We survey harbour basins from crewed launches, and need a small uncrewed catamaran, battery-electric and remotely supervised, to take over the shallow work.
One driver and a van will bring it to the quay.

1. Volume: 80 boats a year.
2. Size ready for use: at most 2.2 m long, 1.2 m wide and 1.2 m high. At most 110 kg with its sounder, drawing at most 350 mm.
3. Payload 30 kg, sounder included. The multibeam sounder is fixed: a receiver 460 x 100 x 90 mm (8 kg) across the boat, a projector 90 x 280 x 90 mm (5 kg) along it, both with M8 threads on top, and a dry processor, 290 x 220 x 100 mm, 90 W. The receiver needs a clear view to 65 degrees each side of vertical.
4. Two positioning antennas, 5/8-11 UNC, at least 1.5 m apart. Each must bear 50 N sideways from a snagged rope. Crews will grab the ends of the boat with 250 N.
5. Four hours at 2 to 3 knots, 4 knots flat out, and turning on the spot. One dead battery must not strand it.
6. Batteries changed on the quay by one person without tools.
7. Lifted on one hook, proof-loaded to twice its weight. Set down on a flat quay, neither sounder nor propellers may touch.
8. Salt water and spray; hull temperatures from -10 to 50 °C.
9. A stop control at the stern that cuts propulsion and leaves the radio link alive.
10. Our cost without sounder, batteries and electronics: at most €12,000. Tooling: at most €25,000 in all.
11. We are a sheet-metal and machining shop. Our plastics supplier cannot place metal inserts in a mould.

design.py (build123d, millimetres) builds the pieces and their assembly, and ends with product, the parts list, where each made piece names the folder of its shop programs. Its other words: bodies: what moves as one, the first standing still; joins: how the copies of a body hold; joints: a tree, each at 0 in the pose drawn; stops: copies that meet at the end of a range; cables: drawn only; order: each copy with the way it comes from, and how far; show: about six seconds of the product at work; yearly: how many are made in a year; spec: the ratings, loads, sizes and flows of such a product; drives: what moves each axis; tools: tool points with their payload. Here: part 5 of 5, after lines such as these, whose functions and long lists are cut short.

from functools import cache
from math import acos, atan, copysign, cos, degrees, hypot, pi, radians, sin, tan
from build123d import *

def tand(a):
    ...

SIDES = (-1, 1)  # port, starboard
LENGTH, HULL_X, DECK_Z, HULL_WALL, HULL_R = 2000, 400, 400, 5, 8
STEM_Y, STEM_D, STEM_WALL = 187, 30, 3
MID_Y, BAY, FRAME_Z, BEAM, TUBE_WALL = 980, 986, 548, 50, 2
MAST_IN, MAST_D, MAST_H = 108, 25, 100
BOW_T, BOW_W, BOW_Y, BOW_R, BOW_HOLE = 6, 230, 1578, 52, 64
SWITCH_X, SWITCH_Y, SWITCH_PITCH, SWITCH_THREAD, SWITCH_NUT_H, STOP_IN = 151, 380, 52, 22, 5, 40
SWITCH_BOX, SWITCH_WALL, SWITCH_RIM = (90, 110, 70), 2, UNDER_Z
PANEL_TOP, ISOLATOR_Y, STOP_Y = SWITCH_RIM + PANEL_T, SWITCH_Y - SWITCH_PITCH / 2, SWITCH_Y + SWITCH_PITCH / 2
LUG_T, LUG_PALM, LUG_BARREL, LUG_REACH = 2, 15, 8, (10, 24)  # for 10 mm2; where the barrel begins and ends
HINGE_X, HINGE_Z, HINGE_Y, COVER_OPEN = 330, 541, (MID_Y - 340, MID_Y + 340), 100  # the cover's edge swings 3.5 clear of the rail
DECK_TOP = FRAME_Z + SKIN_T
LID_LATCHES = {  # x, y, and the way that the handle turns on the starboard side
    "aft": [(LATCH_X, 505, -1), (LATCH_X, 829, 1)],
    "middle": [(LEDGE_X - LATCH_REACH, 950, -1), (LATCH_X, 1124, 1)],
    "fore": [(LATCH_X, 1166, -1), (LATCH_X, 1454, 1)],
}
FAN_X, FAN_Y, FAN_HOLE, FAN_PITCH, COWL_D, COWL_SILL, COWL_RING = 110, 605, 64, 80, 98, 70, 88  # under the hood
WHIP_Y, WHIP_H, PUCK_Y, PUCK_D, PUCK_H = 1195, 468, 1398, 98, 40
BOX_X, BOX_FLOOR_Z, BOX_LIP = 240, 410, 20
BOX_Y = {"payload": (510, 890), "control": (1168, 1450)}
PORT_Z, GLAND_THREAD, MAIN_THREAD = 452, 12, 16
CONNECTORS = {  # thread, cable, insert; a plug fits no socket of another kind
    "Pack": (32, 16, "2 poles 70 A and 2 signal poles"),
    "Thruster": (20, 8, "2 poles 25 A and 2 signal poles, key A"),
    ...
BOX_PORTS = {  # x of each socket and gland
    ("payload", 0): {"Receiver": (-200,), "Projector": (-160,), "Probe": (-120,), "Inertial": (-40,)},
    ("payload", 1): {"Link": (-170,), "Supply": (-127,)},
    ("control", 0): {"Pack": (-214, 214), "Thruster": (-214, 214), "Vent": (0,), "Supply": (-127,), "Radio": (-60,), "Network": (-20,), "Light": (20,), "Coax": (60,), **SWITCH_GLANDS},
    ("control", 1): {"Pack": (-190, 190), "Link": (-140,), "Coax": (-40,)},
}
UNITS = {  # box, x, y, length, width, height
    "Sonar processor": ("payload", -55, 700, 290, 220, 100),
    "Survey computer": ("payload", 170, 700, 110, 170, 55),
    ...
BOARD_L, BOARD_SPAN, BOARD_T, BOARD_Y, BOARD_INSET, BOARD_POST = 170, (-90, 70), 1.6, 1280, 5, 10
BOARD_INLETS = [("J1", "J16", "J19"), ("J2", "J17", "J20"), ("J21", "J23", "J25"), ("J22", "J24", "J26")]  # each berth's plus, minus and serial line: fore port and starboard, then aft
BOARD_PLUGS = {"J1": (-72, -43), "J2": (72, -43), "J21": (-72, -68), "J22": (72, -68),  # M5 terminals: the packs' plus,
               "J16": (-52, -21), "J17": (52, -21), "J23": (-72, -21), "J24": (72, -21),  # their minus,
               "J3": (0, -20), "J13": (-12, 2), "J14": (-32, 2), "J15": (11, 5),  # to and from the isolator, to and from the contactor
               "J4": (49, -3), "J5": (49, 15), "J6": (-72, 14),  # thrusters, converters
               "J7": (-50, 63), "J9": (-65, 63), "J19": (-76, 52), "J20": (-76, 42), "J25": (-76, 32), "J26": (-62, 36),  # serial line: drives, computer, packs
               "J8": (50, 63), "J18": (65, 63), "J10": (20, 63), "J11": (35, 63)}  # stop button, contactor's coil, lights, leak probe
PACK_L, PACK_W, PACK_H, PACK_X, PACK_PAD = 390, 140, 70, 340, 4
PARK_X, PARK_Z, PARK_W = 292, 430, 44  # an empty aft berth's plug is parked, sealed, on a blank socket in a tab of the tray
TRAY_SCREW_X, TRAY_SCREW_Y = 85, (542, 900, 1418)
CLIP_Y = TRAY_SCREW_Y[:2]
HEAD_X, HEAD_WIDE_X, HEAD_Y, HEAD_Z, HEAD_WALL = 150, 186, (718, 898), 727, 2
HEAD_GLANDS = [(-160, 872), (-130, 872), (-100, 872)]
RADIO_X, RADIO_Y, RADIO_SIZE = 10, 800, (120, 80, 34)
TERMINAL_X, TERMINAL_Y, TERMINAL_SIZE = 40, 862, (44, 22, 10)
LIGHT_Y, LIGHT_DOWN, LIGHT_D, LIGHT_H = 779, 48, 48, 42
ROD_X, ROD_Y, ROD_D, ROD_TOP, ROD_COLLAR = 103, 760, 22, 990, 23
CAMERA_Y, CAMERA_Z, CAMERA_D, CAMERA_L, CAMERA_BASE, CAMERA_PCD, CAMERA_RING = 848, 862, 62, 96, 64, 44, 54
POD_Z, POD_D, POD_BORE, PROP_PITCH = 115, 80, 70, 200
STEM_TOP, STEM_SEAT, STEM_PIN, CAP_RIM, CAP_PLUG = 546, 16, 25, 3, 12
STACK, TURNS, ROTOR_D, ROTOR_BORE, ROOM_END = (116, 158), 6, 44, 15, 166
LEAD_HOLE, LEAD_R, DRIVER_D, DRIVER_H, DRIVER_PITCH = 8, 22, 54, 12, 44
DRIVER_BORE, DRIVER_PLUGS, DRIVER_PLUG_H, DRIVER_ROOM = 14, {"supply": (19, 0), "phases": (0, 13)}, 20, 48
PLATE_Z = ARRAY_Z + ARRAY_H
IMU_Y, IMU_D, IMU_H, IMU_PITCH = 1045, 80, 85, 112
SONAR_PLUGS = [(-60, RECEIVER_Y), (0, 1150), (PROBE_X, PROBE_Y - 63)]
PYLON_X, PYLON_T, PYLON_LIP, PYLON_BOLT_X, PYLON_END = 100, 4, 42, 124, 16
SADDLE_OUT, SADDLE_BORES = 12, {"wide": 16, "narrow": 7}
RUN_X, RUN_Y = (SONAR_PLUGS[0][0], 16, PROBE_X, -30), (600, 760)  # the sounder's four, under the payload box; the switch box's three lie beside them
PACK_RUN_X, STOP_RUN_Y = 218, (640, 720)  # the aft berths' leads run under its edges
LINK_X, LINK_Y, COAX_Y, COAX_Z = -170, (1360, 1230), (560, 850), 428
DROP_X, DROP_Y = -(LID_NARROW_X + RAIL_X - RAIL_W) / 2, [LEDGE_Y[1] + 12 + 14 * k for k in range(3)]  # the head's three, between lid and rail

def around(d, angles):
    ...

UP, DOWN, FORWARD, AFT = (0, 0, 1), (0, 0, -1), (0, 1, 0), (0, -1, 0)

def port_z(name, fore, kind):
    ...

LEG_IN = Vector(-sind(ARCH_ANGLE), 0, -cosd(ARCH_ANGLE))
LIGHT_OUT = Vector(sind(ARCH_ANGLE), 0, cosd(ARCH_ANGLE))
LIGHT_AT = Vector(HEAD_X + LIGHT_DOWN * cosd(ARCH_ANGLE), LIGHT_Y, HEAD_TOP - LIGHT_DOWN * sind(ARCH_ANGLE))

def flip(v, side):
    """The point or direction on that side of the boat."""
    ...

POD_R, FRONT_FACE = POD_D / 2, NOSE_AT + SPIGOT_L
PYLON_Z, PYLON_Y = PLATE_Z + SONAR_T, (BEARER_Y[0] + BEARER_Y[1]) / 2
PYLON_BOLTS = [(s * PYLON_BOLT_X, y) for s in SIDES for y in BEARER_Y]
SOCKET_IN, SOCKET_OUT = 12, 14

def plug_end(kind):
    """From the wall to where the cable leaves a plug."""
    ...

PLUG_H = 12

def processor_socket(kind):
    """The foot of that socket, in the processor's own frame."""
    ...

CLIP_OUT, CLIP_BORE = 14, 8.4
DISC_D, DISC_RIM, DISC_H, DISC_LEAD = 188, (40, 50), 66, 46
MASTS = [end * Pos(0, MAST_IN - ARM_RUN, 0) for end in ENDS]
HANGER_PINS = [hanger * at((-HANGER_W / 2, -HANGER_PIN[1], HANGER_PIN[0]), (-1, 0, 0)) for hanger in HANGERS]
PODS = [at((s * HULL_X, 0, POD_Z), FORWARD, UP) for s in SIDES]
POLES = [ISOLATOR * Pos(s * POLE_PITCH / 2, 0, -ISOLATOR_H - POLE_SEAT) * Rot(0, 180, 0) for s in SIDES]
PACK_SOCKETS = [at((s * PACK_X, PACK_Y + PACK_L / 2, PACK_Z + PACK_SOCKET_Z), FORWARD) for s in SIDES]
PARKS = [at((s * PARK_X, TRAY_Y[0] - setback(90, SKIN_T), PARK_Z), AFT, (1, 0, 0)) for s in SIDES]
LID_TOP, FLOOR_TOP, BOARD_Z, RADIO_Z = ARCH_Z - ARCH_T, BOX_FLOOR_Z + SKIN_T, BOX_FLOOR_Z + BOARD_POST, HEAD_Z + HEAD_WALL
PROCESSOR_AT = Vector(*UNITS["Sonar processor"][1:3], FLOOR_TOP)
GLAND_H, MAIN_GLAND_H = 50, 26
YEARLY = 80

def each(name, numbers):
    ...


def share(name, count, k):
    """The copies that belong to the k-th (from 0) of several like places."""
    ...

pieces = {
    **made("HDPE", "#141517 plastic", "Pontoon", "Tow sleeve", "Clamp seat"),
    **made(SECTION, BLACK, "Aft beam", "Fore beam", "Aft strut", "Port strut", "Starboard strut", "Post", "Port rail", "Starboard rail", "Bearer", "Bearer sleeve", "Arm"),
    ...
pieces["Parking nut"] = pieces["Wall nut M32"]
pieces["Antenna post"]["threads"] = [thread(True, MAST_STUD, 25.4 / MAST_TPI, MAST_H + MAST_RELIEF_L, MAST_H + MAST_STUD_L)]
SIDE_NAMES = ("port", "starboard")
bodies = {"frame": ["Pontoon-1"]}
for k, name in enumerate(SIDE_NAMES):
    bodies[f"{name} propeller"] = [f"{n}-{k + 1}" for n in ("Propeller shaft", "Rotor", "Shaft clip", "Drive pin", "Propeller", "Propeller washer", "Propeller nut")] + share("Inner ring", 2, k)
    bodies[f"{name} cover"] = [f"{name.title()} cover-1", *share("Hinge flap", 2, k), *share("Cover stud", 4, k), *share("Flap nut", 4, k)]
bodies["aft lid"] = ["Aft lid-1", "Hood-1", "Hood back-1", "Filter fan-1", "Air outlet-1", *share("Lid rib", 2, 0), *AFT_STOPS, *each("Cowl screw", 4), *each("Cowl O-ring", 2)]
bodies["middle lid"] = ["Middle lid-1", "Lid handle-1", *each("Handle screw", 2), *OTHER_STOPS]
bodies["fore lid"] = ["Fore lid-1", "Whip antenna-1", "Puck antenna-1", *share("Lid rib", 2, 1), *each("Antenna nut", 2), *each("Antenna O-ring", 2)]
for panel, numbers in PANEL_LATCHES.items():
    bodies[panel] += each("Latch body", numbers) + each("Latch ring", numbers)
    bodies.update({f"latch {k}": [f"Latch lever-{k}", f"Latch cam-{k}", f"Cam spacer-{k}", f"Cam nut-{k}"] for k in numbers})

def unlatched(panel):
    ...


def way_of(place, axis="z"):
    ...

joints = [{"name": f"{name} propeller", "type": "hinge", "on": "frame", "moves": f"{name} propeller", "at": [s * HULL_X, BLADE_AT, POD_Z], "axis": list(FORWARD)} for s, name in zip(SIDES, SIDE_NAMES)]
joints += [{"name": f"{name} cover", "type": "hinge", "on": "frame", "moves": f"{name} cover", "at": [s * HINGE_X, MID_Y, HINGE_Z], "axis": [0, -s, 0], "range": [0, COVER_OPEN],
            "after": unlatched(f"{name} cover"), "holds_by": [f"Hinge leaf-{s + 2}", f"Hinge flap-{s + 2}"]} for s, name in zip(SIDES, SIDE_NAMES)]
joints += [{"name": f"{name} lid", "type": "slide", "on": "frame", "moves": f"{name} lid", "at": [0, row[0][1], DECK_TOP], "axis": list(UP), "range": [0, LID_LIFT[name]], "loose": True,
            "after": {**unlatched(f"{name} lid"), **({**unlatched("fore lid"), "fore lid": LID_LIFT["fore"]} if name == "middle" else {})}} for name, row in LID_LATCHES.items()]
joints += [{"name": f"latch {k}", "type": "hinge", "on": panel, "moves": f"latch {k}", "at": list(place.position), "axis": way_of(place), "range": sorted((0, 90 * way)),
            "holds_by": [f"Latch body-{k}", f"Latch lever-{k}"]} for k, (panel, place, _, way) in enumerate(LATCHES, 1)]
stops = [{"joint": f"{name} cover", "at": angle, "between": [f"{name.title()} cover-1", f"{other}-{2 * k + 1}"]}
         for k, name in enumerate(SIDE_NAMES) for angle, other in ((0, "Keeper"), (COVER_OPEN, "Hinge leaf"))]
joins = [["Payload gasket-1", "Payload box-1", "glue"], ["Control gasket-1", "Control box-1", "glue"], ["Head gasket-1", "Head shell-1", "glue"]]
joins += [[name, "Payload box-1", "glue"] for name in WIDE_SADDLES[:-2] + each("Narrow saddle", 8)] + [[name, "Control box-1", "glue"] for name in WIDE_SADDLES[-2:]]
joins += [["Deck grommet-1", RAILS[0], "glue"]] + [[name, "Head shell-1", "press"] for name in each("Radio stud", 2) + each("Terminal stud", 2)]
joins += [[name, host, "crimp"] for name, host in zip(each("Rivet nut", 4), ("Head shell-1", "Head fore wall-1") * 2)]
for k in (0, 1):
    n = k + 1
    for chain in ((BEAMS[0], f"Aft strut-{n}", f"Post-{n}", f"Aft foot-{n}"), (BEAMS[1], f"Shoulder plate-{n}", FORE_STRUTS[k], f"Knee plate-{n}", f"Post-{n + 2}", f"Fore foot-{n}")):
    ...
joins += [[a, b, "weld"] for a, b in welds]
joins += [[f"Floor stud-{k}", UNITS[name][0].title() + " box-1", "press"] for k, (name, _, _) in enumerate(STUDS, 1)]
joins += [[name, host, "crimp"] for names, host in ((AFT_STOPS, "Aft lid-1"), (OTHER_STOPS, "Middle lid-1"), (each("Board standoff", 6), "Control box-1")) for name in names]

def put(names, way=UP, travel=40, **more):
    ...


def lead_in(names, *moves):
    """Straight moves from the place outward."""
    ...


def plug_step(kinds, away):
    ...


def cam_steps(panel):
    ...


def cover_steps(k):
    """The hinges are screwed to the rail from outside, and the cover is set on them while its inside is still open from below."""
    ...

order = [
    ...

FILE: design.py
    *[step for k, away in enumerate((AFT, FORWARD)) for step in (put(share("Hanger nut", 4, k), away), put(share("Cable hanger", 2, k), away), put(share("Hanger screw", 4, k), away))],
    *[step for k, place in enumerate(HANGER_PINS, 1) for step in (put(f"Hanger pin-{k}", way_of(place)), put(f"Pin clip-{k}", -Vector(way_of(place, "x")), 12))],
    put("Battery isolator-1", DOWN), put("Switch nut-1"), put("Isolator key-1"), put("Stop button-1", UP, 60), put("Switch nut-2", DOWN, 60),
    put(each("Cable lug", 2), DOWN), put(each("Pole nut", 2), DOWN), put("@switch box", DOWN, 80), put(each("Switch box screw", 4)),
    put(["@payload box", "@control box"], DOWN, 160), put(each("Box screw", 8)), put(each("Box nut", 8), DOWN, 150),
    *[plug_step([kind for kind in CONNECTORS if kind != "Pack"], away) for away in (AFT, FORWARD)], *cover_steps(0), *cover_steps(1),
    put(["@port pontoon", "@starboard pontoon"], DOWN, 100), put(each("Foot washer", 4) + each("Slide washer", 6)), put(each("Foot sleeve", 6)), put(each("Foot bolt", 8)), put(each("Eye bolt", 4)),
    put(each("Clamp pad", 2)), put(each("Stem clamp", 2)), put(each("Clamp screw", 8)), put(["@pod 1", "@pod 2"], DOWN, 500),
    put(each("Pinch screw", 2), (-1, 0, 0)), put(each("Pinch nut", 2), (1, 0, 0)),
    put("@sounder", DOWN), put(each("Bearer washer", 4)), put(each("Bearer bolt", 4), UP, 60),
    *[lead_in(f"Pylon nut-{k}", (0, 0, -30), (x / 2, PYLON_Y + 20 - y, 0), (0, 0, -480)) for k, (x, y) in enumerate(PYLON_BOLTS, 1)],
    *[step for name in LID_LATCHES for step in (put(f"@{name} lid", UP, 60), *cam_steps(f"{name} lid"))],
    put("@arch", UP, 300), *[put(share("Leg screw", 2, k), flip(-LEG_IN, s)) for k, s in enumerate(SIDES)],
    put(each("Antenna post", 2)), put(each("Post screw", 2), DOWN), *[put([f"Antenna base-{n}", f"Antenna radome-{n}"]) for n in (1, 2)],
    put(each("Propeller", 2), AFT, 60), put(each("Propeller washer", 2), AFT), put(each("Propeller nut", 2), AFT), *[plug_step(["Pack"], away) for away in (AFT, FORWARD)],
]

# Supply: up to four packs (3660 Wh; two are fitted), 29.6 V (33.6 V full), 60 A each -> 2 x 10 mm2 -> board, each through a 60 A 58 V fuse and an ideal diode:
#   no pack feeds another or a loose or parked plug, and any one carries the boat's 35 A, 47 A at the peak -> 10 mm2 out to the isolator's M8 studs at the stern and back.
#   Each pack reports on the serial line, which the board terminates and biases to 0.48 V at rest.
# Drives: 29.6 V, 14 A each and 20 A at the peak, each behind a 25 A 58 V fuse, both behind an 80 A contactor (10 mm2) that the stop button and the watchdog drop;
#   the board charges the drivers before it closes, and holds them off by the serial line if it has welded.
#   One cable to each pod (2 x 2.5 mm2 and an RS485 pair) -> driver in its nose -> three phase leads -> stator. No brake and no encoder; the drivers feed nothing back.
# 24 V, 8 A, isolated converter: sonar processor (arrays, probe, inertial unit), survey computer, fan.
# 12 V, 5 A, isolated converter: vehicle computer, positioning receiver, switch, radio (camera, rod antennas).
# 12 V, 0.5 A and 5 V, on the board: the contactor's coil, side lights (through the head's terminal), watchdog, current and voltage sensing.
# The stop button, the control box's leak probe and the serial line end on the board, the payload box's probe on the survey computer.
# Time: the positioning receiver's pulse and time message go by two pairs of the green link to the sonar processor, which passes them to the inertial unit.
RUBBER, RED, GREEN, BEND = "black rubber", "#7a241c rubber", "#55e04a rubber", 3.2


def lead(d, finish, *points):
    """A cable through points (x, y, z), or (x, y, z, direction), or (body, x, y, z, direction)."""
    points = [p if isinstance(p[0], str) else ("frame", *p) for p in points]
    spots, through = [Vector(p[1:4]) for p in points], []
    for k, p in enumerate(points):
        way = Vector(p[4]) if len(p) > 4 else (spots[k + 1] - spots[k]).normalized() + (spots[k] - spots[k - 1]).normalized()
        through.append([p[0], [round(v, 1) for v in spots[k]], [round(v, 3) for v in way.normalized()]])
    return {"d": d, "finish": finish, "through": through}


def legs(d, *corners):
    """The points of a cable along straight legs, with a bend of BEND diameters' radius at each corner."""
    corners = [Vector(p) for p in corners]
    ways = [(b - a).normalized() for a, b in zip(corners, corners[1:])]
    points = [(*corners[0], ways[0])]
    for corner, before, after in zip(corners[1:], ways, ways[1:]):
        back = BEND * d * tand(before.get_angle(after) / 2)
        points += [(*(corner - before * back), before), (*(corner + after * back), after)]
    return [*points, (*corners[-1], ways[-1])]


def run(d, finish, *corners):
    return lead(d, finish, *legs(d, *corners))


def top_of(name, x=0):
    """A socket on the top of a unit."""
    if name == "Radio":
        return RADIO_X + x, RADIO_Y, RADIO_Z + RADIO_SIZE[2] + PLUG_H
    if name == "Light terminal":
        return TERMINAL_X + x, TERMINAL_Y, RADIO_Z + TERMINAL_SIZE[2] + PLUG_H
    return UNITS[name][1] + x, UNITS[name][2], FLOOR_TOP + UNITS[name][5] + PLUG_H


def on_board(reference, x=0):
    return BOARD_PLUGS[reference][0] + x, BOARD_Y + BOARD_PLUGS[reference][1], BOARD_Z + BOARD_T


def on_processor(kind):
    return tuple(PROCESSOR_AT + processor_socket(kind) + Vector(0, 0, plug_end("Supply")))


def port(name, fore, kind, k=0, out=None, x=0):
    """On the axis of a socket or gland, so far outside its wall; without out, at the end of its plug."""
    out = plug_end(kind) if out is None else out
    return BOX_PORTS[name, fore][kind][k] + x, BOX_Y[name][fore] + (out if fore else -out), port_z(name, fore, kind)


def down_to(b, z):
    return (*b[:2], z), b


def jumper(d, finish, a, b, z):
    """From one upright socket over to another."""
    return run(d, finish, a, (*a[:2], z), *down_to(b, z))


def inside(d, name, fore, kind, z, k=0, x=0, further=0):
    """From the back of a wall's socket or gland up to the height z."""
    riser = port(name, fore, kind, k, -SOCKET_IN - BEND * d - 2 - further, x)
    return port(name, fore, kind, k, -SOCKET_IN, x), riser, (*riser[:2], z)


def pigtail(d, finish, name, fore, kind, b, z, k=0, x=0, further=0):
    return run(d, finish, *inside(d, name, fore, kind, z, k, x, further), *down_to(b, z))


def in_pod(k, d, finish, *corners):
    return run(d, finish, *[(PODS[k] * Pos(*p)).position for p in corners])


RUN_Z, DRIVER_TOP = BOX_FLOOR_Z - SADDLE_OUT, FRONT_FACE + DRIVER_H
PARK_LOOP = (214, 376, 358)  # the inboard corner of an aft berth's loop
cables = []
for k, (s, drive_plug) in enumerate(zip(SIDES, ("J4", "J5"))):
    x, clip_x, clip_z = s * HULL_X, s * (HULL_X + TRAY_SCREW_X - CLIP_OUT), DECK_Z + CLIP_BORE / 2 + 1.5
    pack_end, box_end, drive_end = PACK_SOCKETS[k] * Pos(0, 0, plug_end("Pack")), port("control", 1, "Pack", k), port("control", 0, "Thruster", k)
    parked, aft_end = (PARKS[k] * Pos(0, 0, plug_end("Pack"))).position, port("control", 0, "Pack", k)
    plug_z, turn_z = DRIVER_TOP + DRIVER_PLUG_H, DRIVER_TOP + DRIVER_PLUG_H + 11
    (supply_x, _), (_, phase_y) = DRIVER_PLUGS.values()
    cables += [
        lead(8, RUBBER, *legs(8, (x, DRIVER_TOP, POD_Z - 1), (x, STEM_Y - 3, POD_Z - 1), (x, STEM_Y - 3, POD_Z + 60)), (x, STEM_Y, POD_Z + 160, UP), (x, STEM_Y, STEM_TOP + GLAND_H, UP),
             (x + s * 4, STEM_Y + 42, 628, FORWARD), (x + s * 18, STEM_Y + 100, 545), (x + s * 45, STEM_Y + 116, 445), (clip_x - s * 4, STEM_Y + 165, clip_z, FORWARD),
             *[(clip_x, y, clip_z, FORWARD) for y in CLIP_Y], (s * 452, 960, 428), (s * 390, MID_Y, 440, (-s, 0, 0)), (s * 260, MID_Y, 444, (-s, 0, 0)), (drive_end[0], 1030, 450, FORWARD), (*drive_end, FORWARD)),
        *[in_pod(k, d, finish, (-1, y, DRIVER_TOP), (-1, y, turn_z), (supply_x, y, turn_z), (supply_x, y, plug_z)) for d, finish, y in ((3, RED, -3), (2, GREEN, 0), (3, RUBBER, 3))],
        *[in_pod(k, 3, RED, (u - LEAD_R - 3, v, STACK[1] + TURNS - 1), (u - LEAD_R, v, ROOM_END + 1), (u - LEAD_R, v, turn_z), (u - v, phase_y, turn_z), (u - v, phase_y, plug_z))
          for u, v in around(4, (45, 165, 285))],
        run(CONNECTORS["Pack"][1], RUBBER, pack_end.position, (s * PACK_X, box_end[1] + 70, pack_end.position.Z), (box_end[0], box_end[1] + 70, PORT_Z), box_end),  # a loop, so that the plug comes off by hand
        lead(CONNECTORS["Pack"][1], RUBBER, (*aft_end, AFT), (s * PACK_RUN_X, 900, RUN_Z, AFT), *[(s * PACK_RUN_X, y, RUN_Z, AFT) for y in RUN_Y[::-1]],
             *legs(CONNECTORS["Pack"][1], *[(s * PARK_LOOP[0], y, PARK_LOOP[2]) for y in (parked.Y, PARK_LOOP[1])], (parked.X, PARK_LOOP[1], PARK_Z), parked)),  # it reaches a pack in the aft berth
        pigtail(7, RUBBER, "control", 0, "Thruster", on_board(drive_plug), 530, k), pigtail(3, RUBBER, "control", 0, "Thruster", on_board("J7", 2 * s), 504, k, -s * 6),
        lead(3, RUBBER, (*(flip(LIGHT_AT - LIGHT_OUT * 13, s)), flip(-LIGHT_OUT, s)), (s * 120, LIGHT_Y + 10, 770), (s * 90, TERMINAL_Y - 20, 780), (TERMINAL_X + s * 26, TERMINAL_Y - 4, 780),
             (*top_of("Light terminal", s * 11), DOWN)),
        lead(3, RUBBER, (s * ROD_X, ROD_Y, LID_TOP - 12, DOWN), (s * (ROD_X - 20), ROD_Y + 10, 795), (RADIO_X + s * 48, RADIO_Y - 10, 803), (*top_of("Radio", s * 36), DOWN)),
    ]
for j, (plus, minus, serial) in enumerate(BOARD_INLETS):
    fore, k = 1 - j // 2, j % 2
    cores = ((7, RED, plus, 8, 510), (7, RUBBER, minus, -8, 510), (3, RUBBER, serial, 0, 482)) if fore else ((7, RED, plus, -8, 484), (7, RUBBER, minus, 8, 494), (3, RUBBER, serial, 0, 476))
    cables += [pigtail(d, finish, "control", fore, "Pack", on_board(reference), z, k, SIDES[k] * x, 0 if fore else 20) for d, finish, reference, x, z in cores]

for k, ((x, y), finish, kind) in enumerate(zip(HEAD_GLANDS, (RED, RED, RUBBER), ("Radio", "Network", "Light"))):
    gap_x, gap_y, end = DROP_X, DROP_Y[k], port("control", 0, kind)
    start = top_of("Radio", -24 + 12 * k) if finish == RED else top_of("Light terminal")
    over = (-50 + 12 * k, RADIO_Y + 20 + 8 * k, 806) if finish == RED else (0, TERMINAL_Y + 4, 792)
    cables += [lead(6, finish, (*start, UP), over, (x + 26, y - 6, 792), (x, y, HEAD_Z + 26, DOWN), (x, y, HEAD_Z - 22, DOWN),
                    (x - 40 - 14 * k, y + 55 + 10 * k, 635 - 8 * k), (-255, gap_y - 14, 592), (gap_x, gap_y, FRAME_Z, DOWN), (gap_x, gap_y, 520, DOWN), (-235, gap_y + 4, 480),
                    (-150, gap_y + 6, 455), (-PYLON_X, gap_y + 10, 440 - 9 * k, (1, 0, 0)), (end[0], 1090, PORT_Z - 2, FORWARD), (*end, FORWARD))]
SOUNDER_ENDS = [*[(*plug, PLATE_Z + 45) for plug in SONAR_PLUGS], (0, IMU_Y, PYLON_Z + IMU_H + 30)]
STERN_LOOPS = {"Receiver": ("#1f56b0 rubber", (-200, 376, 386), (-140, 360, 310), (-72, 420, 340)), "Projector": ("#d6c32a rubber", (-164, 396, 400), (-112, 392, 342), (-30, 440, 345)),
               "Probe": (RUBBER, (-116, 418, 410), (-30, 372, 296), (56, 430, 325)), "Inertial": (RUBBER, (-40, 420, 425), (-36, 420, 388), (-32, 470, 378))}
for (kind, (finish, *loop)), run_x, end in zip(STERN_LOOPS.items(), RUN_X, SOUNDER_ENDS):
    d = CONNECTORS[kind][1]
    cables += [lead(d, finish, (*port("payload", 0, kind), AFT), *loop, (run_x, RUN_Y[0], RUN_Z, FORWARD),
                    *legs(d, (run_x, RUN_Y[1], RUN_Z), (run_x, end[1] - 70, RUN_Z), *down_to(end, RUN_Z))),
               pigtail(6, RUBBER, "payload", 0, kind, on_processor(kind), 521)]
for k, (pole, reference, z) in enumerate(zip(POLES, ("J3", "J13"), (510, 518))):
    barrel, drop_y = (pole * Pos(0, LUG_REACH[1], LUG_BARREL / 2)).position, SWITCH_Y + SWITCH_BOX[1] / 2 + MAIN_GLAND_H + 26
    cables += [run(8, RED, barrel, *[(barrel.X, *p) for p in ((drop_y, PORT_Z), (drop_y, RUN_Z), (PYLON_Y - 30, RUN_Z), (PYLON_Y + 60, PORT_Z))],
                   *inside(8, "control", 0, "Main", z, k)[1:], *down_to(on_board(reference), z))]
STOP_LOW, STOP_HIGH = RUN_Z - 12, port_z("control", 0, "Stop")
cables += [run(5, RUBBER, *[(SWITCH_X, *p) for p in ((STOP_Y, PANEL_TOP - STOP_IN), (STOP_Y, STOP_LOW), (500, STOP_LOW), (560, RUN_Z), (PYLON_Y - 60, RUN_Z), (PYLON_Y + 50, STOP_HIGH))],
               *inside(5, "control", 0, "Stop", 524)[1:], *down_to(on_board("J8"), 524))]
STERN_MAST_Y, BOW_MAST_Y, DISC_Z = MASTS[0].position.Y, MASTS[1].position.Y, FRAME_Z + MAST_H
CONTACTOR_STUD, CONTACTOR_COIL = UNITS["Drive contactor"][3] / 4, (UNITS["Drive contactor"][1] - UNITS["Drive contactor"][3] / 2, UNITS["Drive contactor"][2] - 10, FLOOR_TOP + 30)
cables += [
    lead(5, RUBBER, (0, STERN_MAST_Y + DISC_LEAD, DISC_Z, DOWN), (-22, 178, 580), (-62, 200, 512), (-130, 240, 494), (-225, 400, 470), *[(-BOX_X - SADDLE_OUT, y, COAX_Z, FORWARD) for y in (BOX_Y["payload"][0], *COAX_Y, BOX_Y["payload"][1])],
         (-236, 935, 460), (-170, 945, 484, (1, 0, 0)), (0, 945, 484, (1, 0, 0)), (60, 1050, 470), (*port("control", 0, "Coax", out=30), FORWARD),
         *legs(5, *inside(5, "control", 0, "Coax", 498), *down_to(top_of("Positioning receiver", -32), 498))),
    lead(5, RUBBER, (0, BOW_MAST_Y - DISC_LEAD, DISC_Z, DOWN), (-38, 1800, 604), (-50, 1798, 560), (-80, 1780, 505), (-140, 1735, 492), (-130, 1630, 470), (*port("control", 1, "Coax", out=70), AFT),
         *legs(5, *inside(5, "control", 1, "Coax", 518), *down_to(top_of("Positioning receiver", -16), 518))),
    lead(12, GREEN, (*port("control", 1, "Link"), FORWARD), (-138, 1570, 505, (0.15, 0.15, 1)), (-62, 1574, 572, (1, 0, 0)), (4, BOW_Y, 510, DOWN), (-4, 1560, 430), (-50, 1480, 394),
         *[(LINK_X, y, RUN_Z, AFT) for y in LINK_Y], (LINK_X, 1090, RUN_Z, AFT), (LINK_X, 1015, 420), (*port("payload", 1, "Link"), AFT)),
    lead(7, RUBBER, (*port("control", 0, "Supply"), AFT), (-127, 1030, 410), (*port("payload", 1, "Supply"), AFT)),
    pigtail(4, RED, "payload", 1, "Supply", on_processor("Supply"), 516, x=-4), pigtail(4, GREEN, "payload", 1, "Link", on_processor("Time"), 516, x=-4),
    run(4, RED, *inside(4, "payload", 1, "Supply", 484, x=4), (150, 850, 484), (160, 780, 504), *down_to(top_of("Survey computer", -10), 504)),
    run(4, GREEN, *inside(4, "payload", 1, "Link", 496, x=4), (-130, 835, 496), (180, 835, 496), *down_to(top_of("Survey computer", 10), 504)),
    jumper(4, GREEN, on_processor("Network"), top_of("Survey computer", -32), 518), jumper(3, RUBBER, top_of("Payload probe"), top_of("Survey computer", 32), 496),
    lead(3, RED, *legs(3, *inside(3, "payload", 1, "Supply", 510), (-60, 850, 530)), (150, 830, 534), (205, 770, 534), (150, 725, 534), (-60, 720, 538),
         (-FAN_X, 670, 536, AFT), ("aft lid", -FAN_X, FAN_Y + FAN_HOLE / 2 - 1, 536, AFT)),
    jumper(7, RED, on_board("J14"), top_of("Drive contactor", -CONTACTOR_STUD), 502), jumper(7, RED, on_board("J15"), top_of("Drive contactor", CONTACTOR_STUD), 530),
    run(3, RUBBER, CONTACTOR_COIL, *down_to(on_board("J18"), CONTACTOR_COIL[2])),
    jumper(5, RED, on_board("J6", -3), top_of("Converter 24 V", 30), 470), jumper(5, RED, on_board("J6", 3), top_of("Converter 12 V", -28), 470),
    jumper(3, RUBBER, top_of("Leak probe", -12), on_board("J11"), 470), jumper(4, RED, top_of("Converter 12 V", -12), top_of("Vehicle computer", 36), 490),
    jumper(4, RED, top_of("Converter 12 V", 28), top_of("Ethernet switch", -28), 470), jumper(4, RED, top_of("Converter 12 V", 16), top_of("Positioning receiver", 0), 494),
    jumper(4, RUBBER, on_board("J9"), top_of("Vehicle computer", 18), 486),
    jumper(4, GREEN, top_of("Vehicle computer"), top_of("Ethernet switch", -14), 498), jumper(4, GREEN, top_of("Positioning receiver", 32), top_of("Ethernet switch", 28), 478),
    pigtail(4, GREEN, "control", 1, "Link", top_of("Ethernet switch"), 494, x=4), pigtail(4, GREEN, "control", 1, "Link", top_of("Positioning receiver", 16), 522, x=-4),  # network; time
    pigtail(4, GREEN, "control", 0, "Network", top_of("Ethernet switch", 14), 482), pigtail(4, RED, "control", 0, "Radio", top_of("Converter 12 V", 2), 490),
    pigtail(4, RUBBER, "control", 0, "Light", on_board("J10"), 490), pigtail(5, RED, "control", 0, "Supply", top_of("Converter 24 V", -30), 498),
    # Like the fan's, the leads of the deck antennas lie in a loop, so that the lid can be set aside before they are unplugged.
    lead(3, RUBBER, ("fore lid", 0, WHIP_Y, DECK_TOP - 12, DOWN), (22, 1197, 524, (1, 0, 0)), (170, 1205, 540), (210, 1235, 540), (170, 1265, 540), (-60, 1250, 542), (-160, 1255, 530),
         (*top_of("Vehicle computer", -18), DOWN)),
    lead(3, RUBBER, ("fore lid", 0, PUCK_Y, DECK_TOP - 12, DOWN), (22, 1400, 524, (1, 0, 0)), (170, 1415, 540), (210, 1385, 540), (170, 1355, 540), (-70, 1360, 542), (-180, 1320, 530),
         (*top_of("Vehicle computer", -36), DOWN)),
    run(4, RUBBER, (0, CAMERA_Y, LID_TOP), (0, CAMERA_Y, 800), *down_to(top_of("Radio", 18), 800)),
]

# It floats on its two hulls, and draws 290 mm to the skegs; ashore it stands on both skegs and both keels, with arrays and propellers clear
product = {
    "name": "Otter survey catamaran with multibeam sounder",
    "yearly": YEARLY,
    "pieces": pieces,
    "bodies": bodies,
    "joins": joins,
    "joints": joints,
    "stops": stops,
    "drives": [{"joint": f"{name} propeller", "by": [f"Stator-{k}", f"Rotor-{k}"], "rated": 3, "peak": 4.2, "speed": 7200} for k, name in enumerate(SIDE_NAMES, 1)],
    "tools": [{"on": "Sonar plate-1", "at": [0, PYLON_Y, PLATE_Z], "payload_kg": 30}],
    "cables": cables,
    "order": order,
    "show": [
        {"move": {"port propeller": 1440, "starboard propeller": 1440}, "seconds": 2, "steady": True},
        {"move": {"port propeller": 2520, "starboard propeller": 360}, "seconds": 1.5, "steady": True},
        {"move": {"port propeller": 3600, "starboard propeller": 1440}, "seconds": 1.5, "steady": True},
        {"move": {**unlatched("port cover"), **unlatched("starboard cover")}, "seconds": 0.5},
        {"move": {"port cover": COVER_OPEN, "starboard cover": COVER_OPEN}, "seconds": 1.2},
    ],
    # 62 kg for the survey boat, 13 kg of arrays, and an estimate of 8 kg for the sounder's processor, sensors and mount
    "spec": {"size": [1080, LENGTH, None], "grams": 83000, "volts": 29.6,
             "loads": [{"on": "Lifting hoop-1", "newtons": 1800, "way": list(UP)},
                       {"on": "Pod body-2", "newtons": 147, "way": list(FORWARD)}, {"on": "Sonar plate-1", "newtons": 200, "way": [1, 0, 0]},
                       {"on": "Sonar plate-1", "newtons": 100, "way": list(AFT)},  # twice the drag at full speed
                       {"on": "Skeg-2", "newtons": 340, "way": list(UP)}, {"on": "Skeg-2", "newtons": 170, "way": [1, 0, 0]}]},  # ashore on one skeg, and slewed on it
}
